Our restaurant chain pours pancake batter and sauces by ladle, and portions vary from cook to cook. We need a hand-held manual dispenser that drops one equal portion at a time onto the grill.

1. Portion: 50 ml within 5%, and adjustable down to 30 ml for the small menu.
2. One-handed: the hand that holds it also works it, with no more than 45 N, in batter as thick as 3 Pa·s.
3. Ready for the next portion within 1.5 seconds of letting go.
4. No dripping between portions, even when full.
5. Holds at least 1 litre, with 30 mm left free below the brim so that it doesn't slop.
6. It stands on a grill plate at 200 °C while portioning. Apart from whatever it stands on, everything stays 25 mm clear of the plate. A portion spreads to 120 mm across and must not touch the dispenser.
7. Empty, it weighs no more than 1.2 kg and stands by itself. It goes on a shelf with 320 mm of headroom.
8. The working parts that food passes through come apart without tools for a daily wash in hot detergent. All food-contact materials must suit acidic sauces.
9. No electricity.
10. We expect 3,000 a year at a factory cost of no more than $45. The maker is a stainless kitchenware shop. The tooling budget won't pay for progressive dies.

## Design

**What fixes the portion**

A funnel with a lift-out plug is the cheapest answer, but its flow follows the head of batter. That head falls from about 150 mm to 50 mm as the can empties, so the same opening time gives about a third of the flow. Five percent is out of reach. I need a measured volume: a plunger in a bore, with a one-way valve on each side.

I put the pump in the bottom of the can, so the rod comes in through the open top and needs no seal. The bore is 66 mm, or 3,421 mm². Rubber gives a little under pressure, so I allow 4 ml for that and 4 ml for calibration: 58 ml swept at the largest setting, a stroke of 17 mm.

A hand pushing straight on the rod would need too much force. Thick batter needs an estimated 12 kPa under the plunger, which is 41 N. The return spring adds up to 39 N, for 80 N in all against the 45 N allowed. So there is a lever, with its pivot 84 mm on one side of the can's axis and the thumb about 183 mm from the pivot, over the handle. At the end of the stroke it bears on the rod's collar 89.5 mm out, so the thumb gives 80 × 89.5/183 = 39 N, plus lip friction. The thumb travels about 39 mm. A 50 mm bore would need a 29.5 mm stroke and, with this lever, well over 60 mm at the thumb.

**The can**

A straight tube at the pump's bore would be the simplest can to draw. But 1 litre takes 292 mm of it, and with 44 mm below and 30 mm free above, the brim alone stands 366 mm high. So the can is 115 mm across above a shoulder, with the chamber drawn into its floor. Filled to 38 mm under the rim it holds about 1.2 litres. A separate pump cylinder would add machining and a joint that traps food; drawing it in one piece serves the price.

The can is 304 stainless, 1 mm thick, about 0.57 kg. At 1.5 mm the dispenser would weigh over 1.3 kg. The maker draws and redraws it with anneals, rolls the rim open below so that it rinses, and pierces the outlet last.

Four V-shaped legs of 4 mm wire are welded to the wall. Opposite feet leave 136 mm clear for a 120 mm portion. The legs hold the can's floor 44 mm above the grill, because the outlet's rubber petals dip to about 16 mm below the floor when they open. That leaves 28 mm; with the floor at 38 mm it would be 22 mm, short of the 25 mm asked. The spare 3 mm is for petals that bend further out than I estimate.

**Two valves and a spring**

The plunger is silicone, 66.6 mm over its lip, so it seals by squeeze. Four 9 mm ports let batter through it on the return. Below them lies a 1 mm silicone flapper with four 13 mm lobes. Pressing shuts the lobes on the ports; suction bends them away.

The spring is 2.3 mm wire in 301 stainless, 48 mm across, with 2.5 active coils. Its rate is G·d⁴/(8·D³·n), about 1.0 N/mm, so it gives 16 N at rest and 34 N pressed. I allow 15% on that, hence the 39 N. At rest it still pulls 16 N/3,421 mm² = 4.7 kPa, less lip friction and the weight it lifts. The ports need about 2.8 kPa to pass 50 ml of the thickest batter in a second. With 7 mm ports they would need 7.6 kPa, and the plunger would slow down toward the top.

The outlet is a silicone grommet slit into four petals. Above, a low dome wedges the petals shut under the batter's head; below, a point wedges them shut against suction. I estimate that they open at 3.5 kPa, against 1.5 kPa from a can filled to 38 mm under the rim. A ball valve would do the same with more loose parts to wash.

**Coming apart by hand**

A lever on a through pin needs a clip, which gets lost. Instead a 3 mm pin welded across the lever lies in two hooks that open downward. The rod pushes the lever up, so the spring keeps the pin seated. Push that end down and toward the handle, and it comes out.

The plunger, flapper and rod hold together by an acetal retainer. Its bead snaps into the plunger, and its split tip snaps through a steel boss under the rod. The tip occupies the centre, so the rod stands 7.5 mm aside in the boss and bends back to the axis above it. At the thumb limit of 45 N the rod sees 45 × 183/78.5 = 105 N, and the offset bends it to 64 MPa.

**Setting the portion**

Something must stop the lever on its way up. A stop 20 mm from the pivot would turn 0.1 mm of error into 1.3 ml, half the tolerance. A wire hoop over the lever, 137 mm from the pivot, turns it into 0.2 ml. A sheet bracket clamped on the lever carries a 35° ramp that meets the hoop. Each millimetre of slide changes the portion by about 1.5 ml. One tapped hole sweeps 58 to 40 ml, which doesn't reach the 30 ml portion. A second hole, 8 mm further along, takes it down to 28.

On the way down the lever lands on the can's rim. The lip is then still 8 mm above the chamber floor.

**Holding it**

The fingers pull up with the thumb's 45 N, about 95 mm out from the wall: 4.3 Nm. A screw straight into a 1 mm wall would work loose, so a cast stainless saddle, 27 × 22 mm, spreads the load and takes an M5 thread. The handle is moulded bakelite, which stays stiff near a grill. The lever's thumb end is cranked up to clear the handle; straight, it would strike it.

**Making and assembling**

At 3,000 a year, draw tools and small moulds pay. The lever and both brackets are laser cut and bent, with no press dies of their own. Legs, hoop and rod are bent wire or bar. Collar and boss are turned. The plunger and outlet are compression moulded, the outlet then slit, and the flapper is cut with a steel-rule die. The retainer is injection moulded and the spring coiled. The M5 × 12 screw with its washer and the #8-32 stop screw are bought.

All welding comes first: legs, pivot bracket, saddle and hoop on the can; collar and boss on the rod; pin on the lever. After polishing and passivating, the handle goes on, then the outlet valve from below. Spring, plunger set and rod drop in from above. The lever goes through the hoop and over the rod's tip, then under its hooks, and the stop bracket is screwed on.

**Check against the brief**

1. Portion: the ramp sweeps 58 to 28 ml, which covers 50 and 30 delivered. The 5% is to be tested; the nominal setting sweeps about 54 ml so that 50 leave. The ports open at the foot of the plunger's hub, so the last portions of a fill come short and miss the 5%. Before release the can needs a refill line inside, at the lowest level that still gives 47.5 ml, to be found by test in thick batter; what lies below it is left over at closing time. The model lacks this line.
2. Force: about 39 N plus lip friction; to be tested in thick batter. One hand holds and presses; whether small hands manage the 39 mm of thumb travel is to be tried with cooks.
3. Refill: estimated at one second; to be tested.
4. Dripping: shut by calculation under a full can; to be tested.
5. Capacity: met, about 1.2 litres at 38 mm under the rim, a level that the model doesn't mark yet.
6. Portion room: met, 136 mm. The 25 mm clearance: met by calculation. The outlet's point stands at 34.5 mm when shut, and the open petals dip to about 28 mm during the shot. Heat: only the steel legs touch the plate; how hot the outlet, retainer and handle get above it at 200 °C is to be measured.
7. Mass: met, about 1.06 kg. The centre of mass lies some 13 mm toward the handle, well inside the feet, so it stands. Height: met, 284 mm at the raised lever.
8. Tool-free wash: met by the hooks and snaps. Detergent and food-contact approval are to be tested. Resistance to acidic sauces isn't shown: both steels, the silicone and the acetal need a soak in the sourest sauce before release.
9. No electricity: met.
10. Cost: not costed; the parts and labour have to be priced against the $45 before release. The one-piece can, wire parts and laser-cut sheet serve it, and nothing needs a progressive die.

Still open: the hoop's ends have only about 4.5 mm of straight wall to weld to, so sample welds must be pulled and cycled first.

Weak spots I accept: the handle's root is not sealed to the can, though it drains. Changing the portion takes a screwdriver, and the stop has no marks.

design.py (build123d, millimetres) builds the pieces and their assembly, and ends with product, the parts list, where each made piece names the folder of its shop programs. Its other words: bodies: what moves as one, the first standing still; joins: how the copies of a body hold; joints: a tree, each at 0 in the pose drawn; after: joints that move first; holds_by: the pair that keeps a setting, or hand, or load; stops: copies that meet at the end of a range; followers: pushed along until they touch; springs: their two ends; order: each copy with the way it comes from, and how far; show: about six seconds of the product at work; comes_out: pulls right out; limbs: a latch, tab or flap that bends as part of its piece; yearly: how many are made in a year; spec: the ratings, loads, sizes and flows of such a product; aside: pushed off its place meanwhile.

FILE: design.py
"""Hand-held portion dispenser for batter and sauce: a can on wire legs with a lever pump in its floor."""

from math import asin, atan, atan2, cos, degrees, hypot, pi, radians, sin, sqrt, tan

from build123d import *


# Can; heights are above the grill
CAN_D, CAN_BEND, BORE = 115, 4, 66
RIM_Z, RIM_D, RIM_FOOT = 230, 7, 224
SHOULDER_Z, CHAMBER_Z, FLOOR_Z = 84, 78, 44  # the open petals dip 16 below the floor and stay 25 clear of the grill
CAN_WALL, OUTLET_D = 1, 34
CAN_R = CAN_D / 2
RIM_R = CAN_R - CAN_WALL + RIM_D / 2

# Legs and stop hoop
WIRE_D, WIRE_BEND = 4, 5
LEGS, LEG_TOP, LEG_KNEE, FOOT_SPAN = 4, 98, 81, 140
HOOP_W, HOOP_FOOT, HOOP_Z = 27, 222, 268
HOOP_X = sqrt((CAN_R - CAN_WALL - WIRE_D / 2) ** 2 - (HOOP_W / 2) ** 2)

# Pivot bracket; its sizes are from the pivot
BRACKET_T, BRACKET_BEND = 2, 2
PIVOT_X, PIVOT_Z = -84, 230.5
BRACKET_W, BRACKET_BACK, BRACKET_TOP, BACK_FOOT = 20, -8, 5, -10
HOOK_SLOT, HOOK_END, HOOK_FOOT = 3.5, 5, -2.5
ARM_TOP, ARM_HEEL, ARM_FOOT, ARM_END = -7, -14, -19, 23
TAB_ANGLE, TAB_END = 12, 1.5  # tabs with one thickness of flat beyond the bend

# Handle; x is from the can's axis and z from its screw
HANDLE_Z = 207
ROOT_X, NECK_X, ROOT_W, GRIP_W, NECK_BLEND, HANDLE_EDGE, HANDLE_DRAFT = 50, 120, 38, 19, 100, 3.8, 2
HANDLE_SIDE = [  # corners of the side view with their radii: root, three finger grooves, tail, back
    (ROOT_X - 2, -17, 0), (113, 7, 5), (122, 3.5, 4.5), (130, 16.5, 7.5), (143, 7.5, 5.5), (152, 18, 9), (165, 8.5, 5.5), (175, 18.5, 7), (183, 13.5, 6),
    (211, 15.5, 5), (215, 37.5, 10), (NECK_X, 31.5, NECK_BLEND), (ROOT_X - 2, 16, 0)]
MOUNT_W, MOUNT_H, MOUNT_L, MOUNT_RIM, MOUNT_TAPER, MOUNT_CORNER = 27, 22, 7, 2, 2.5, 4  # a saddle that spreads the handle's load over the wall
ROOT_GAP, MOUNT_PLAY, WELD_ROOM = 0.3, 0.2, 2.5  # the handle seats on the mount's face and stands clear of the can
MOUNT_THREAD, SCREW_SEAT, SCREW_HOLE = 5, 5, 5.5
SEAT_X = CAN_R + MOUNT_L + SCREW_SEAT
CHANNEL = [(SEAT_X, 14, 11), (NECK_X, 6, 20), (198, 6, 25), (210, 6, 9)]  # x, width and roof of the open channel under the handle
HANDLE_SCREW_L, PAN_HEAD_D, PAN_HEAD = 12, 9.5, 3.7  # ISO 7045 M5
WASHER_D, WASHER_HOLE, WASHER_T = 10, 5.3, 1  # ISO 7089 M5

# Lever, which lies in the hooks and passes through the hoop; its sizes are from the pivot
PIN_D, PIN_L = 3, 21
LEVER_W, HEEL_W, LEVER_T, LEVER_BEND, LEVER_HEEL = 14, 15, 5, 7, 3.5
CRANK_AT, CRANK_L, CRANK_ANGLE, THUMB_L, THUMB_R = 156.5, 20, 30, 18, 5
EYE_AT, EYE_L, EYE_W = 85.5, 9, 5.4
BELLY_W, BELLY_FLAT, BELLY_L = 22, 12, 76  # wider round the eye, where it bends most
LEVER_TOP = PIN_D / 2 + LEVER_T

# Stop bracket, whose ramp takes 1.5 ml off the portion for each mm that it slides back; its sizes are from its nose
SHEET, SHEET_BEND = 1.5, 1.5
STOP_L, STOP_H, STOP_RAMP = 52, 21, 35
NOSE_TOP, NOSE_FOOT, NOSE_L, NOSE_PLAY, RELIEF = -1.5, -3.5, 18, 0.2, 2  # the ramp runs down beside the lever, so no step can catch behind the hoop
STEPS, STEP_RUN, STEP_RISE = 3, 4, 4
STOP_SCREW_AT, STOP_SCREW_Y, STOP_HOLE_PITCH = -28, -1, 8  # 58 to 40 ml swept in the first hole, 46 to 28 in the second
STOP_SLOT, STOP_TRAVEL = 4.6, 12
UNC8_D, UNC8_PITCH, UNC8_L, UNC8_HEAD_D, UNC8_HEAD = 4.17, 0.794, 6.35, 8.2, 2.4  # #8-32 UNC x 1/4 in

# Pump; the plunger is 70 Shore A, flapper and diffuser are 60
PORTION = 58_000  # mm3 swept with the stop fully forward, as drawn: 50 ml, 4 for the rubber's give and 4 to calibrate with
ROD_D, ROD_BEND, ROD_OFFSET, ROD_KNEE, ROD_ANGLE, TIP_L = 5, 8, 7.5, 22, 25, 9
COLLAR_D, COLLAR_L, ROD_HOLE, EDGE_BREAK = 12, 6, 5.1, 0.5
BOSS_D, BOSS_L, BOSS_HOLE, SOCKET, SOCKET_POINT = 26, 10, 5.1, 4, 1.5
LIP_Z, LIP_D, LIP_T, LIP_LAND = 70, 66.6, 1.5, 1.5
BELL_H, BELL_R, HOLLOW_R, CEILING, SEAT_D, SEAT_DEPTH = 21, 22, 20, 11, 49.5, 2.5
HUB_BASE_D, HUB_TOP_D, HUB_H = 31, 26, 33  # stout, so that the bell stays square under the rod
PORTS, PORT_D, PORT_R, PORT_H = 4, 9, 14, 27
FLAPPER_T, FLAPPER_HUB_D, LOBE_D, LOBE_NECK = 1, 14, 13, 8
STEM_D, SQUARE, SQUARE_L, STEM_HEAD_D, STEM_HEAD = 4.9, 5, 7, 12, 2.5
BEAD_D, BEAD_Z, BEAD_L = 6.2, 15, 3
BARB_D, BARB_L, BARB_W, BARB_TIP, SPLIT_W, SPLIT_L = 5.9, 3, 3, 4, 1.6, 11  # the split tip snaps through the boss and pulls out by hand
STEM_GRIP, FLAPPER_SQUEEZE = 0.4, 0.15  # the rubber seals on the stem and under its head
SPRING_D, SPRING_WIRE, SPRING_COILS, SPRING_FREE = 48, 2.3, 2.5, 52
DIFFUSER_D, DIFFUSER_RIM, DIFFUSER_BEAD_D, DIFFUSER_BEAD = 46, 2.5, 40, 2.5
DIFFUSER_GRIP, BEAD_SQUEEZE = 0.6, 0.3  # these seal the groove
THROAT_D, WEB, DOME_H, SLIT_L = 28, 1.1, 1.8, 27  # the dome wedges the petals shut under the batter, up to 0.035 bar
CONE_D, CONE_H, POINT_D = 22, 7, 3  # the point wedges them shut against the suction of the return
SLIT_W = 0.02  # a knife cut, which has no width

# The lever ends its stroke on the rim, and rests one portion higher
STROKE = PORTION / (pi * BORE**2 / 4)
COLLAR_EDGE = COLLAR_D / 2 - EDGE_BREAK
RIM_RUN, RIM_DROP = RIM_R - PIVOT_X, PIVOT_Z - RIM_Z + RIM_D / 2
LOW = atan2(RIM_DROP, RIM_RUN) - asin((RIM_D - PIN_D) / 2 / hypot(RIM_RUN, RIM_DROP))
COLLAR_Z = PIVOT_Z + PIN_D / 2 - (COLLAR_EDGE - PIVOT_X) * tan(LOW) + STROKE
COLLAR_RUN, COLLAR_RISE = -COLLAR_EDGE - PIVOT_X, COLLAR_Z - PIVOT_Z
REST = atan2(COLLAR_RISE, COLLAR_RUN) - asin(PIN_D / 2 / hypot(COLLAR_RUN, COLLAR_RISE))
SWING = degrees(REST + LOW)
LEVER_PLACE = Location((PIVOT_X, 0, PIVOT_Z), (0, -degrees(REST), 0))
CROSSBAR = (LEVER_PLACE.inverse() * Pos(HOOP_X, 0, HOOP_Z)).position
STOP_AT = CROSSBAR.X + ((CROSSBAR.Z - LEVER_TOP - NOSE_TOP) * cos(radians(STOP_RAMP)) - WIRE_D / 2) / sin(radians(STOP_RAMP))
TAPPED_HOLES = [(STOP_AT + STOP_SCREW_AT + k * STOP_HOLE_PITCH, STOP_SCREW_Y) for k in range(2)]
STOP_SLOT_AT = (STOP_SCREW_AT - STOP_TRAVEL / 2, STOP_SCREW_Y)
STOP_SLOT_L = STOP_TRAVEL + UNC8_D
STOP_WALL = LEVER_W / 2 + NOSE_PLAY + SHEET / 2
FLAPPER_Z = LIP_Z + CEILING - FLAPPER_T
STEM_L = FLAPPER_T - FLAPPER_SQUEEZE + HUB_H - CEILING
SPRING_Z = FLOOR_Z + CAN_WALL
SPRING_L = LIP_Z + CEILING - SPRING_Z
ROD_Z = LIP_Z + HUB_H + BOSS_L - SOCKET
STANDING = (Align.CENTER, Align.CENTER, Align.MIN)
HANGING = (Align.CENTER, Align.CENTER, Align.MAX)


def can_corners():
    """Middle of the can's wall, from the outlet to the start of the rim."""
    floor, chamber, wall = FLOOR_Z + CAN_WALL / 2, (BORE + CAN_WALL) / 2, CAN_R - CAN_WALL / 2
    return [(OUTLET_D / 2, floor), (chamber, floor), (chamber, CHAMBER_Z), (wall, SHOULDER_Z), (wall, RIM_Z - RIM_D / 2)]


def make_can():
    with BuildPart() as can:
        with BuildSketch(Plane.XZ):
            with BuildLine():
                FilletPolyline(can_corners(), radius=CAN_BEND)
                rim = CenterArc((RIM_R, RIM_Z - RIM_D / 2), (RIM_D - CAN_WALL) / 2, 180, -180)
                Line(rim @ 1, ((rim @ 1).X, RIM_FOOT))
            trace(line_width=CAN_WALL)
        revolve(axis=Axis.Z)
    return can.part


def bent_wire(corners, diameter, radius):
    with BuildPart() as wire:
        with BuildLine() as path:
            FilletPolyline(corners, radius=radius)
        with BuildSketch(Plane(corners[0], z_dir=Vector(corners[1]) - Vector(corners[0]))):
            Circle(diameter / 2)
        sweep(path=path.line)
    return wire.part


def leg_corners():
    """A V whose rounded point stands on the grill; the ends of all legs lie evenly round the can."""
    end = Vector(CAN_R + WIRE_D / 2, 0).rotate(Axis.Z, 90 / LEGS)
    knee = Vector(end.X, 0, LEG_KNEE)
    fall = Vector(FOOT_SPAN / 2, 0, WIRE_D / 2) - knee
    half_angle = atan(end.Y / (fall.length - WIRE_BEND)) - asin(WIRE_BEND / hypot(end.Y, fall.length - WIRE_BEND))
    point = knee + fall.normalized() * end.Y / tan(half_angle)
    return [(end.X, -end.Y, LEG_TOP), (end.X, -end.Y, LEG_KNEE), tuple(point), (end.X, end.Y, LEG_KNEE), (end.X, end.Y, LEG_TOP)]


def make_leg():
    return bent_wire(leg_corners(), WIRE_D, WIRE_BEND)


def hoop_corners():
    return [(0, -HOOP_W / 2, HOOP_FOOT - HOOP_Z), (0, -HOOP_W / 2, 0), (0, HOOP_W / 2, 0), (0, HOOP_W / 2, HOOP_FOOT - HOOP_Z)]


def make_hoop():
    return bent_wire(hoop_corners(), WIRE_D, WIRE_BEND)


def bracket_corners():
    """Middle of the bracket's sheet in plan: a U whose tabs lie tangent to the can."""
    y, a, r = (BRACKET_W - BRACKET_T) / 2, radians(TAB_ANGLE), CAN_R + BRACKET_T / 2
    tab_y = r * sin(a) + TAB_END * cos(a)
    side = [(BRACKET_BACK + BRACKET_T / 2, y), *((-PIVOT_X - (r - v * sin(a)) / cos(a), v) for v in (y, tab_y))]
    return [(u, -v) for u, v in side[::-1]] + side


def bracket_side(back, tab):
    """Outline of a cheek with its hook and arm, from x = back to x = tab."""
    slot, heel = HOOK_SLOT / 2, BRACKET_BACK + BRACKET_T + BRACKET_BEND
    with BuildSketch() as side:
        Polygon((back, BRACKET_TOP), (back, BACK_FOOT), (heel, BACK_FOOT), (heel + 1.5, ARM_HEEL), (ARM_END, ARM_FOOT), (tab, ARM_FOOT),
                (tab, ARM_TOP), (-slot, ARM_TOP), (-slot, HOOK_FOOT), (HOOK_END, HOOK_FOOT), (HOOK_END, BRACKET_TOP), align=None)
        with Locations((0, PIN_D / 2 - slot)):
            Circle(slot, mode=Mode.SUBTRACT)
            Rectangle(HOOK_SLOT, -HOOK_FOOT, align=(Align.CENTER, Align.MAX), mode=Mode.SUBTRACT)
        fillet([v for v in side.vertices() if heel < v.X < ARM_END and v.Y < HOOK_FOOT - 1], 1.5)
        fillet([v for v in side.vertices() if 0 < v.X <= HOOK_END and abs(v.Y) > 1], 1)
    return side.sketch


def make_pivot_bracket():
    side = bracket_side(BRACKET_BACK - 1, ARM_END + 10)
    with BuildPart() as bracket:
        with BuildSketch():
            with BuildLine():
                FilletPolyline(bracket_corners(), radius=BRACKET_BEND + BRACKET_T / 2)
            trace(line_width=BRACKET_T)
        extrude(amount=-ARM_FOOT + 1, both=True)
        with BuildSketch(Plane.XZ):
            add(side)
        extrude(amount=BRACKET_W + 1, both=True, mode=Mode.INTERSECT)
    return bracket.part


def handle_body():
    plan = [(ROOT_X, ROOT_W / 2), (NECK_X, GRIP_W / 2), (2 * NECK_X, GRIP_W / 2)]
    with BuildPart() as body:
        with BuildSketch(Plane.XZ):
            with BuildLine():
                FilletPolyline([(x, z) for x, z, _ in HANDLE_SIDE], radius=[r for _, _, r in HANDLE_SIDE], close=True)
            make_face()
        extrude(amount=ROOT_W / 2 + 1, both=True, taper=HANDLE_DRAFT)
        with BuildSketch():
            with BuildLine():
                FilletPolyline([(x, -y) for x, y in plan] + plan[::-1], radius=2 * [0, NECK_BLEND, 0], close=True)
            make_face()
        extrude(amount=50, both=True, mode=Mode.INTERSECT)
        flanks = [e for e in body.edges() if all(abs(v.Y) > 1 for v in e.vertices()) and abs((e @ 1 - e @ 0).X) > 0.01]
        fillet(flanks, HANDLE_EDGE)
    return body.part


def handle_root_core():
    """The root's fit round the can and under its rim, and the pocket for the mount, which is open below to drain."""
    wall, ledge, outer = CAN_R + ROOT_GAP, RIM_FOOT - 0.5 - HANDLE_Z, RIM_R + RIM_D / 2 + 0.5
    with BuildPart() as core:
        with BuildSketch(Plane.XZ):
            Polygon((0, -40), (wall, -40), (wall, ledge - 1.5), (outer, ledge), (outer, 60), (0, 60), align=None)
        revolve(axis=Axis.Z)
        for x, more in ((CAN_R - 3, WELD_ROOM), (CAN_R + MOUNT_L, MOUNT_PLAY - MOUNT_TAPER)):
            with BuildSketch(Plane.YZ.offset(x)), Locations((0, MOUNT_H / 2 + more)):
                RectangleRounded(MOUNT_W + 2 * more, 2 * MOUNT_H, MOUNT_CORNER + more, align=(Align.CENTER, Align.MAX))
        loft()
    return core.part


def handle_channel_core():
    """A channel, open below for the brush, that thins the grip and takes the screw's head and the driver."""
    with BuildPart() as core:
        for x, width, roof in CHANNEL:
            with BuildSketch(Plane.YZ.offset(x)) as section:
                with Locations((0, roof)):
                    Trapezoid(width + 2 * 80 * tan(radians(HANDLE_DRAFT)), 80, 90 - HANDLE_DRAFT, align=(Align.CENTER, Align.MAX))
                fillet(section.vertices().group_by(Axis.Y)[-1], 2.5)
        loft(ruled=True)
    return core.part


def make_handle():
    body, cores = handle_body(), [handle_root_core(), handle_channel_core()]
    with BuildPart() as handle:
        add(body)
        add(cores, mode=Mode.SUBTRACT)
        with Locations(Plane.YZ.offset(SEAT_X)):
            Hole(SCREW_HOLE / 2, SCREW_SEAT + 0.5)
    return handle.part


def make_handle_mount(tapped=True):
    with BuildPart() as mount:
        for z, less in ((MOUNT_RIM, 0), (MOUNT_L, MOUNT_TAPER)):
            with BuildSketch(Plane.XY.offset(z)):
                RectangleRounded(MOUNT_H - 2 * less, MOUNT_W - 2 * less, MOUNT_CORNER - less)
        loft()
        extrude(mount.faces().sort_by(Axis.Z)[0], amount=MOUNT_L)
        with Locations((0, 0, -CAN_R)):
            Cylinder(CAN_R, 2 * MOUNT_H, rotation=(0, 90, 0), mode=Mode.SUBTRACT)
        if tapped:
            Hole(MOUNT_THREAD / 2)
    return mount.part


def make_handle_washer():
    with BuildPart() as washer:
        Cylinder(WASHER_D / 2, WASHER_T, align=STANDING)
        Hole(WASHER_HOLE / 2)
    return washer.part


def make_handle_screw():
    with BuildPart() as screw:
        Cylinder(PAN_HEAD_D / 2, PAN_HEAD, align=STANDING)
        fillet(screw.edges().sort_by(Axis.Z)[-1], 2)
        Cylinder(MOUNT_THREAD / 2, HANDLE_SCREW_L, align=HANGING)
        with Locations((0, 0, PAN_HEAD)), PolarLocations(0, 2, angular_range=180):
            Box(4.8, 1, 2, align=HANGING, mode=Mode.SUBTRACT)
    return screw.part


def lever_corners():
    """Middle of the strip; the thumb end is cranked up to clear the handle."""
    z = LEVER_TOP - LEVER_T / 2
    x, top = CRANK_AT + CRANK_L * cos(radians(CRANK_ANGLE)), z + CRANK_L * sin(radians(CRANK_ANGLE))
    return [(-LEVER_HEEL, z), (CRANK_AT, z), (x, top), (x + THUMB_L, top)]


def lever_plan(end):
    """The lever's outline and eye, from its heel to x = end."""
    side = [(-LEVER_HEEL, HEEL_W / 2), (EYE_AT - BELLY_L / 2, HEEL_W / 2), (EYE_AT - BELLY_FLAT / 2, BELLY_W / 2),
            (EYE_AT + BELLY_FLAT / 2, BELLY_W / 2), (EYE_AT + BELLY_L / 2, LEVER_W / 2), (end, LEVER_W / 2)]
    with BuildSketch() as plan:
        Polygon(*[(x, -y) for x, y in side], *side[::-1], align=None)
        fillet(plan.vertices().group_by(Axis.X)[-1], THUMB_R)
        fillet(plan.vertices().group_by(Axis.X)[0], 1)
        with Locations((EYE_AT, 0)):
            SlotOverall(EYE_L, EYE_W, mode=Mode.SUBTRACT)
    return plan.sketch


def make_lever():
    plan = lever_plan(lever_corners()[-1][0])
    with BuildPart() as lever:
        with BuildSketch(Plane.XZ):
            with BuildLine():
                FilletPolyline(lever_corners(), radius=LEVER_BEND + LEVER_T / 2)
            trace(line_width=LEVER_T)
        extrude(amount=BELLY_W, both=True)
        with BuildSketch():
            add(plan)
        extrude(amount=LEVER_TOP + CRANK_L, mode=Mode.INTERSECT)
        with Locations([(x, y, LEVER_TOP) for x, y in TAPPED_HOLES]):
            Hole(UNC8_D / 2)
    return lever.part


def make_pivot_pin():
    with BuildPart() as pin:
        Cylinder(PIN_D / 2, PIN_L, rotation=(90, 0, 0))
    return pin.part


def stop_upright(foot):
    """The ramp that meets the hoop, its nose and the steps for a fingertip; behind the nose it reaches down to z = foot."""
    crest, bend = -(STOP_H - NOSE_TOP) / tan(radians(STOP_RAMP)), SHEET + SHEET_BEND
    steps = [(-STOP_L + k * STEP_RUN, STOP_H - (STEPS - k + j) * STEP_RISE) for k in range(STEPS, 0, -1) for j in (0, 1)]
    with BuildSketch() as upright:
        Polygon((-STOP_L, foot), (-NOSE_L - RELIEF, foot), (-NOSE_L - RELIEF, bend), (-NOSE_L, bend), (-NOSE_L, NOSE_FOOT), (0, NOSE_FOOT),
                (0, NOSE_TOP), (crest, STOP_H), *steps, (-STOP_L, STOP_H - STEPS * STEP_RISE), align=None)
        fillet([v for v in upright.vertices() if v.Y > bend + 1 or v.Y < bend - 1 and v.X > -NOSE_L - 1], 1)
        with Locations((-NOSE_L - RELIEF / 2, bend)):
            Circle(RELIEF / 2, mode=Mode.SUBTRACT)
    return upright.sketch


def make_stop_bracket():
    upright = stop_upright(SHEET + SHEET_BEND)
    with BuildPart() as stop:
        with BuildSketch(Plane.YZ.offset(-STOP_L)):
            with BuildLine():
                FilletPolyline((-LEVER_W / 2, SHEET / 2), (STOP_WALL, SHEET / 2), (STOP_WALL, SHEET + SHEET_BEND + 1), radius=SHEET_BEND + SHEET / 2)
            trace(line_width=SHEET)
        extrude(amount=STOP_L - NOSE_L - RELIEF)
        with BuildSketch(Plane.XZ.offset(-STOP_WALL)):
            add(upright)
        extrude(amount=SHEET / 2, both=True)
        with BuildSketch(), Locations(STOP_SLOT_AT):
            SlotOverall(STOP_SLOT_L, STOP_SLOT)
        extrude(amount=SHEET, mode=Mode.SUBTRACT)
    return stop.part


def make_stop_screw():
    with BuildPart() as screw:
        Cylinder(UNC8_HEAD_D / 2, UNC8_HEAD, align=STANDING)
        fillet(screw.edges().sort_by(Axis.Z)[-1], 1.4)
        Cylinder(UNC8_D / 2, UNC8_L, align=HANGING)
        with Locations((0, 0, UNC8_HEAD)):
            Box(1.2, UNC8_HEAD_D, 1.2, align=HANGING, mode=Mode.SUBTRACT)
    return screw.part


def rod_corners():
    """The foot stands aside in its socket, clear of the retainer's tip; the top runs through the collar into the lever's eye."""
    return [(-ROD_OFFSET, 0, 0), (-ROD_OFFSET, 0, ROD_KNEE), (0, 0, ROD_KNEE + ROD_OFFSET / tan(radians(ROD_ANGLE))), (0, 0, COLLAR_Z + TIP_L - ROD_Z)]


def make_rod():
    wire = bent_wire(rod_corners(), ROD_D, ROD_BEND)
    with BuildPart() as rod:
        add(wire)
        chamfer(rod.faces().filter_by(Plane.XY).edges(), EDGE_BREAK)
    return rod.part


def make_collar():
    with BuildPart() as collar:
        Cylinder(COLLAR_D / 2, COLLAR_L, align=STANDING)
        chamfer(collar.edges().filter_by(GeomType.CIRCLE), EDGE_BREAK)
        Hole(ROD_HOLE / 2)
    return collar.part


def make_boss():
    with BuildPart() as boss:
        Cylinder(BOSS_D / 2, BOSS_L, align=STANDING)
        chamfer(boss.edges().filter_by(GeomType.CIRCLE), EDGE_BREAK)
        Hole(BOSS_HOLE / 2)
        with Locations((-ROD_OFFSET, 0, BOSS_L - SOCKET)):
            Cylinder(ROD_HOLE / 2, SOCKET, align=STANDING, mode=Mode.SUBTRACT)
            Cone(0, ROD_HOLE / 2, SOCKET_POINT, align=HANGING, mode=Mode.SUBTRACT)
    return boss.part


def stem(less=0):
    """The retainer's square, shank and bead, from under the flapper to the top of the boss; less gives its tight seat in the rubber."""
    r, bead, low, high = (STEM_D - less) / 2, (BEAD_D - less) / 2, BEAD_Z - BEAD_L / 2, BEAD_Z + BEAD_L / 2
    with BuildPart() as shank:
        with BuildSketch(Plane.XZ):
            Polygon((0, 0), (r, 0), (r, low), (bead, low + 0.4), (bead, high - 1.4), (r, high), (r, STEM_L + BOSS_L), (0, STEM_L + BOSS_L), align=None)
        revolve(axis=Axis.Z)
        Box(SQUARE - less, SQUARE - less, SQUARE_L, rotation=(0, 0, 45), align=STANDING)
    return shank.part

def make_retainer():
    shank, catch = stem(), (BARB_D - STEM_D) / 2
    with BuildPart() as retainer:
        with BuildSketch(Plane.XZ), Locations((0, STEM_L + BOSS_L)):
            Polygon((0, 0), (STEM_D / 2, 0), (BARB_D / 2, catch), (BARB_D / 2, 2 * catch), (BARB_TIP / 2, BARB_L), (0, BARB_L), align=None)
        revolve(axis=Axis.Z)
        with Locations((0, 0, STEM_L + BOSS_L)):
            Box(2 * BARB_D, BARB_W, BARB_L, align=STANDING, mode=Mode.INTERSECT)
        add(shank)
        Cylinder(STEM_HEAD_D / 2, STEM_HEAD, align=HANGING)
        fillet(retainer.edges().sort_by(Axis.Z)[0], 1.5)
        with BuildSketch(Plane.XZ), Locations((0, STEM_L + BOSS_L + BARB_L)):
            SlotOverall(2 * SPLIT_L, SPLIT_W, rotation=90)
        extrude(amount=STEM_D, both=True, mode=Mode.SUBTRACT)
    return retainer.part


def plunger_body():
    with BuildPart() as body:
        with BuildSketch(Plane.XZ):
            with BuildLine():
                Polyline((HUB_BASE_D / 2, BELL_H), (HUB_TOP_D / 2, HUB_H), (0, HUB_H), (0, 0), (LIP_D / 2, 0), (LIP_D / 2, LIP_LAND))
                RadiusArc((LIP_D / 2, LIP_LAND), (HUB_BASE_D / 2, BELL_H), -BELL_R)
            make_face()
        revolve(axis=Axis.Z)
    return body.part


def plunger_core():
    """The hollow of the bell with the spring's seat, the ports, which come out at the foot of the hub, and the retainer's seat."""
    mouth, seat, shank = LIP_D / 2 - LIP_T, SEAT_D / 2, stem(STEM_GRIP)
    with BuildPart() as core:
        with PolarLocations(PORT_R, PORTS):
            Cylinder(PORT_D / 2, PORT_H, align=STANDING)
        fillet(core.edges().group_by(Axis.Z)[-1], PORT_D / 2 - 0.5)
        with BuildSketch(Plane.XZ):
            with BuildLine():
                Polyline((mouth, 0), (0, 0), (0, CEILING), (seat, CEILING), (seat, CEILING - SEAT_DEPTH))
                RadiusArc((seat, CEILING - SEAT_DEPTH), (mouth, 0), HOLLOW_R)
            make_face()
        revolve(axis=Axis.Z)
        with Locations((0, 0, HUB_H - STEM_L)):
            add(shank)
    return core.part


def make_plunger():
    body, core = plunger_body(), plunger_core()
    with BuildPart() as plunger:
        add(body)
        add(core, mode=Mode.SUBTRACT)
    return plunger.part


def make_flapper():
    with BuildPart() as flapper:
        with BuildSketch():
            Circle(FLAPPER_HUB_D / 2)
            with PolarLocations(PORT_R / 2, PORTS):
                Rectangle(PORT_R, LOBE_NECK)
            with PolarLocations(PORT_R, PORTS):
                Circle(LOBE_D / 2)
            Rectangle(SQUARE - STEM_GRIP, SQUARE - STEM_GRIP, rotation=45, mode=Mode.SUBTRACT)
        extrude(amount=FLAPPER_T)
    return flapper.part


def make_spring():
    with BuildPart() as spring:
        Cylinder(SPRING_D / 2, SPRING_L, align=STANDING)
        Hole(SPRING_D / 2 - SPRING_WIRE)
    return spring.part


def make_diffuser(slit=True):
    """A grommet whose centre, domed above and pointed below, is slit crosswise into four petals that hinge on a thin web."""
    groove, top, throat, tip = (OUTLET_D + DIFFUSER_GRIP) / 2, CAN_WALL + DIFFUSER_BEAD, THROAT_D / 2, -DIFFUSER_RIM - CONE_H
    web, ledge = WEB - DIFFUSER_RIM, CAN_WALL - BEAD_SQUEEZE
    with BuildPart() as diffuser:
        with BuildSketch(Plane.XZ) as section:
            with BuildLine():
                Polyline((0, web + DOME_H), (0, tip), (POINT_D / 2, tip), (CONE_D / 2, -DIFFUSER_RIM), (DIFFUSER_D / 2, -DIFFUSER_RIM), (DIFFUSER_D / 2, 0), (groove, 0),
                         (groove, ledge), (DIFFUSER_BEAD_D / 2, ledge), (DIFFUSER_BEAD_D / 2, CAN_WALL + 1), (groove, top), (throat + 0.5, top), (throat, web))
                TangentArc((0, web + DOME_H), (throat, web), tangent=(1, 0))
            make_face()
            fillet(section.vertices().group_by(Axis.X)[-1].sort_by(Axis.Y)[0], 1.5)
        revolve(axis=Axis.Z)
        if slit:
            with PolarLocations(0, 2, angular_range=180):
                Box(SLIT_L, SLIT_W, -2 * tip, mode=Mode.SUBTRACT)
    return diffuser.part


if __name__ == "__main__":
    leg = make_leg()
    assembly = Compound(children=[
        Location() * make_can(),  # Can-1
        *[Rot(0, 0, k * 360 / LEGS) * leg for k in range(LEGS)],  # Leg
        Pos(HOOP_X, 0, HOOP_Z) * make_hoop(),  # Hoop-1
        Pos(PIVOT_X, 0, PIVOT_Z) * make_pivot_bracket(),  # Pivot bracket-1
        Location((CAN_R, 0, HANDLE_Z), (0, 90, 0)) * make_handle_mount(),  # Handle mount-1
        Pos(0, 0, HANDLE_Z) * make_handle(),  # Handle-1
        Location((SEAT_X, 0, HANDLE_Z), (0, 90, 0)) * make_handle_washer(),  # Handle washer-1
        Location((SEAT_X + WASHER_T, 0, HANDLE_Z), (0, 90, 0)) * make_handle_screw(),  # Handle screw-1
        Pos(0, 0, FLOOR_Z) * make_diffuser(),  # Diffuser-1
        Pos(0, 0, SPRING_Z) * make_spring(),  # Spring-1
        Pos(0, 0, LIP_Z) * make_plunger(),  # Plunger-1
        Pos(0, 0, FLAPPER_Z) * make_flapper(),  # Flapper-1
        Pos(0, 0, FLAPPER_Z + FLAPPER_SQUEEZE) * make_retainer(),  # Retainer-1
        Pos(0, 0, LIP_Z + HUB_H) * make_boss(),  # Boss-1
        Pos(0, 0, ROD_Z) * make_rod(),  # Rod-1
        Pos(0, 0, COLLAR_Z - COLLAR_L) * make_collar(),  # Collar-1
        LEVER_PLACE * make_lever(),  # Lever-1
        LEVER_PLACE * make_pivot_pin(),  # Pivot pin-1
        LEVER_PLACE * Pos(STOP_AT, 0, LEVER_TOP) * make_stop_bracket(),  # Stop bracket-1
        LEVER_PLACE * Pos(*TAPPED_HOLES[0], LEVER_TOP + SHEET) * make_stop_screw(),  # Stop screw-1
    ])

STAINLESS = "stainless steel 304"
ALONG, NORMAL = Vector(cos(REST), 0, sin(REST)), Vector(-sin(REST), 0, cos(REST))
STOP_SCREW = (LEVER_PLACE * Pos(*TAPPED_HOLES[0], LEVER_TOP)).position
ROD_PARTS, PLUNGER_PARTS = ["Boss-1", "Rod-1", "Collar-1"], ["Plunger-1", "Flapper-1", "Retainer-1"]
QUARTERS = [Vector(1, 0, 0).rotate(Axis.Z, k * 90) for k in range(4)]
LOBES, PETALS, LOBE_ANGLE, PETAL_ANGLE = [f"lobe {k + 1}" for k in range(4)], [f"petal {k + 1}" for k in range(4)], 30, 55
CHAMBER = [0, 0, (FLOOR_Z + LIP_Z) / 2]


def quarter_limbs(names, copy, box, root, axis, angle):
    """Four like flaps round a valve's axis."""
    for k, name in enumerate(names):
        a, b, at, way = (Vector(v).rotate(Axis.Z, k * 90) for v in (*box, root, axis))
        yield {"name": name, "of": copy, "box": [list(map(min, a, b)), list(map(max, a, b))], "at": at, "axis": way, "range": [0, angle]}


def valves(lobes, petals):
    return {**dict.fromkeys(LOBES, lobes), **dict.fromkeys(PETALS, petals)}


product = {
    "name": "Manual batter and sauce dispenser",
    "yearly": 3000,
    "pieces": {
        **{name: {"folder": name.lower().replace(" ", "_"), "material": STAINLESS, "finish": "stainless steel"} for name in (
            "Can", "Leg", "Hoop", "Pivot bracket", "Handle mount", "Lever", "Pivot pin", "Stop bracket", "Rod", "Collar", "Boss")},
        "Spring": {"folder": "spring", "material": "stainless spring steel 301", "finish": "stainless steel"},
        **{name: {"folder": name.lower(), "material": "silicone", "finish": "blue rubber"} for name in ("Plunger", "Flapper", "Diffuser")},
        "Retainer": {"folder": "retainer", "material": "acetal (POM)", "finish": "white plastic"},
        "Handle": {"folder": "handle", "material": "bakelite", "finish": "black plastic"},
        "Handle screw": {"bought": f"ISO7045 M5x{HANDLE_SCREW_L}", "material": STAINLESS, "finish": "stainless steel"},  # with a nylon locking patch
        "Handle washer": {"bought": "ISO7089 M5", "material": STAINLESS, "finish": "stainless steel"},
        "Stop screw": {"bought": "slotted pan head screw #8-32 x 1/4 in, stainless, nylon insert", "material": STAINLESS, "finish": "stainless steel", "grams": 1.5,
                       "threads": [{"male": True, "d": UNC8_D, "pitch": UNC8_PITCH, "from": [0, 0, 0], "to": [0, 0, -UNC8_L]}]},
    },
    "bodies": {"can": ["Can-1"], "lever": ["Lever-1", "Pivot pin-1"], "stop": ["Stop bracket-1"], "stop screw": ["Stop screw-1"], "plunger": ROD_PARTS + PLUNGER_PARTS},
    "joins": [
        *[[f"Leg-{k + 1}", "Can-1", "weld"] for k in range(LEGS)],  # resistance welds
        ["Hoop-1", "Can-1", "weld"],  # TIG from inside the can, along both sides of each leg and up into the curl of the rim
        ["Pivot bracket-1", "Can-1", "weld"],  # TIG, down the end of each tab and inside its bend
        ["Handle mount-1", "Can-1", "weld"],  # TIG, all round
        ["Pivot pin-1", "Lever-1", "weld"],  # resistance weld
        ["Rod-1", "Boss-1", "weld"], ["Collar-1", "Rod-1", "weld"],  # TIG, 1 mm fillets round the socket and under the collar
        ["Diffuser-1", "Can-1", "snap"], ["Retainer-1", "Plunger-1", "snap"], ["Boss-1", "Retainer-1", "snap"],
    ],
    "joints": [
        # the pin lies in open hooks, where the spring keeps it; pushed down, it comes out for washing
        {"name": "press", "type": "hinge", "on": "can", "moves": "lever", "at": [PIVOT_X, 0, PIVOT_Z], "axis": [0, 1, 0], "range": [0, SWING]},
        # guided by the lip in the bore and the tip in the eye, so the rod may lean a degree and turn
        {"name": "stroke", "type": "slide", "on": "can", "moves": "plunger", "at": [0, 0, LIP_Z], "axis": [0, 0, 1], "range": [-STROKE, 0]},
        {"name": "slacken", "type": "screw", "on": "lever", "moves": "stop screw", "at": STOP_SCREW, "axis": NORMAL, "pitch": UNC8_PITCH, "range": [0, 7 * 360], "comes_out": True},
        {"name": "portion", "type": "slide", "on": "lever", "moves": "stop", "at": STOP_SCREW, "axis": ALONG, "range": [0, STOP_TRAVEL],
         "after": {"slacken": 180, "press": 5}, "holds_by": ["Stop screw-1", "Stop bracket-1"]},
    ],
    "stops": [
        {"joint": "press", "at": 0, "between": ["Stop bracket-1", "Hoop-1"]},
        {"joint": "press", "at": SWING, "between": ["Lever-1", "Can-1"]},
        {"joint": "portion", "at": 0, "between": ["Stop bracket-1", "Stop screw-1"]},
        {"joint": "portion", "at": STOP_TRAVEL, "between": ["Stop bracket-1", "Stop screw-1"]},
    ],
    "followers": [{"joint": "stroke", "between": ["Collar-1", "Lever-1"], "toward": 1}],
    "limbs": [
        *quarter_limbs(LOBES, "Flapper-1", [(7, -6.8, -1), (21, 6.8, 2)], (7, 0, FLAPPER_Z), (0, 1, 0), LOBE_ANGLE),
        *quarter_limbs(PETALS, "Diffuser-1", [(0, 0, -10), (9.5, 9.5, 1)], (8, 8, FLOOR_Z - 2), (1, -1, 0), PETAL_ANGLE),
    ],
    "springs": [{"copy": "Spring-1", "from": ["can", [0, 0, SPRING_Z]], "to": ["plunger", [0, 0, SPRING_Z + SPRING_L]]}],
    "order": [
        {"put": ["Can-1"]},
        *[{"put": [f"Leg-{k + 1}"], "from": way, "travel": 30} for k, way in enumerate(QUARTERS)],
        {"put": ["Pivot bracket-1"], "from": [-1, 0, 0], "travel": 30},
        {"put": ["Handle mount-1"], "from": [1, 0, 0], "travel": 30},
        {"put": ["Hoop-1"], "from": [0, 0, 1], "travel": 30},
        {"put": ["Handle-1"], "from": [1, 0, 0], "travel": 40},
        {"put": ["Handle washer-1"], "from": [1, 0, 0], "travel": 160},
        {"put": ["Handle screw-1"], "from": [1, 0, 0], "travel": 160},
        {"put": ["Diffuser-1"], "from": [0, 0, -1], "travel": 51},
        {"put": ["Spring-1"], "from": [0, 0, 1], "travel": 230},
        {"group": "plunger", "steps": [{"put": ["Plunger-1"]}, {"put": ["Flapper-1"], "from": [0, 0, -1], "travel": 20}, {"put": ["Retainer-1"], "from": [0, 0, -1], "travel": 55}]},
        {"put": ["@plunger"], "from": [0, 0, 1], "travel": 210},
        {"group": "rod", "steps": [{"put": ["Rod-1"]}, {"put": ["Boss-1"], "from": [0, 0, -1], "travel": 20}, {"put": ["Collar-1"], "from": [0, 0, 1], "travel": 25}]},
        {"put": ["@rod"], "from": [0, 0, 1], "travel": 170},
        {"group": "lever", "steps": [{"put": ["Lever-1"]}, {"put": ["Pivot pin-1"], "from": -NORMAL, "travel": 20}]},
        {"put": ["@lever"], "path": [[0, 0, -4.3], [7, 0, 0], [0, 0, 6], ALONG * 310], "aside": {name: [0, 0, -17] for name in ROD_PARTS + PLUNGER_PARTS}},
        {"put": ["Stop bracket-1"], "path": [NORMAL * 6 - ALONG * 10, NORMAL * 50]},
        {"put": ["Stop screw-1"], "from": NORMAL, "travel": 40},
    ],
    "show": 2 * [
        {"move": {"press": SWING, **valves(0, PETAL_ANGLE)}, "seconds": 1.4}, {"move": valves(LOBE_ANGLE, 0), "seconds": 0.2},
        {"move": {"press": 0}, "seconds": 1.2}, {"move": valves(0, 0), "seconds": 0.2},
    ],
    "spec": {
        "work": [{"drive": "press", "by": "finger", "out": "stroke", "travel": STROKE, "newtons": 40}],
        "loads": [{"joint": "press", "newtons": 40}, {"in": "Can-1", "bar": 0.15}],
        "flows": [  # the flapper holds the chamber's pressure; the petals hold the head of a full can and open to the pump
            {"of": "batter", "bar": 0.1, "in": CHAMBER, "out": [0, 40, 150], "open": valves(LOBE_ANGLE, 0), "shut": valves(0, PETAL_ANGLE), "bore": 3},
            {"of": "batter", "bar": 0.1, "in": CHAMBER, "out": [0, 0, FLOOR_Z - 2], "open": valves(0, PETAL_ANGLE), "shut": valves(LOBE_ANGLE, 0), "bore": 3},
        ],
    },
}
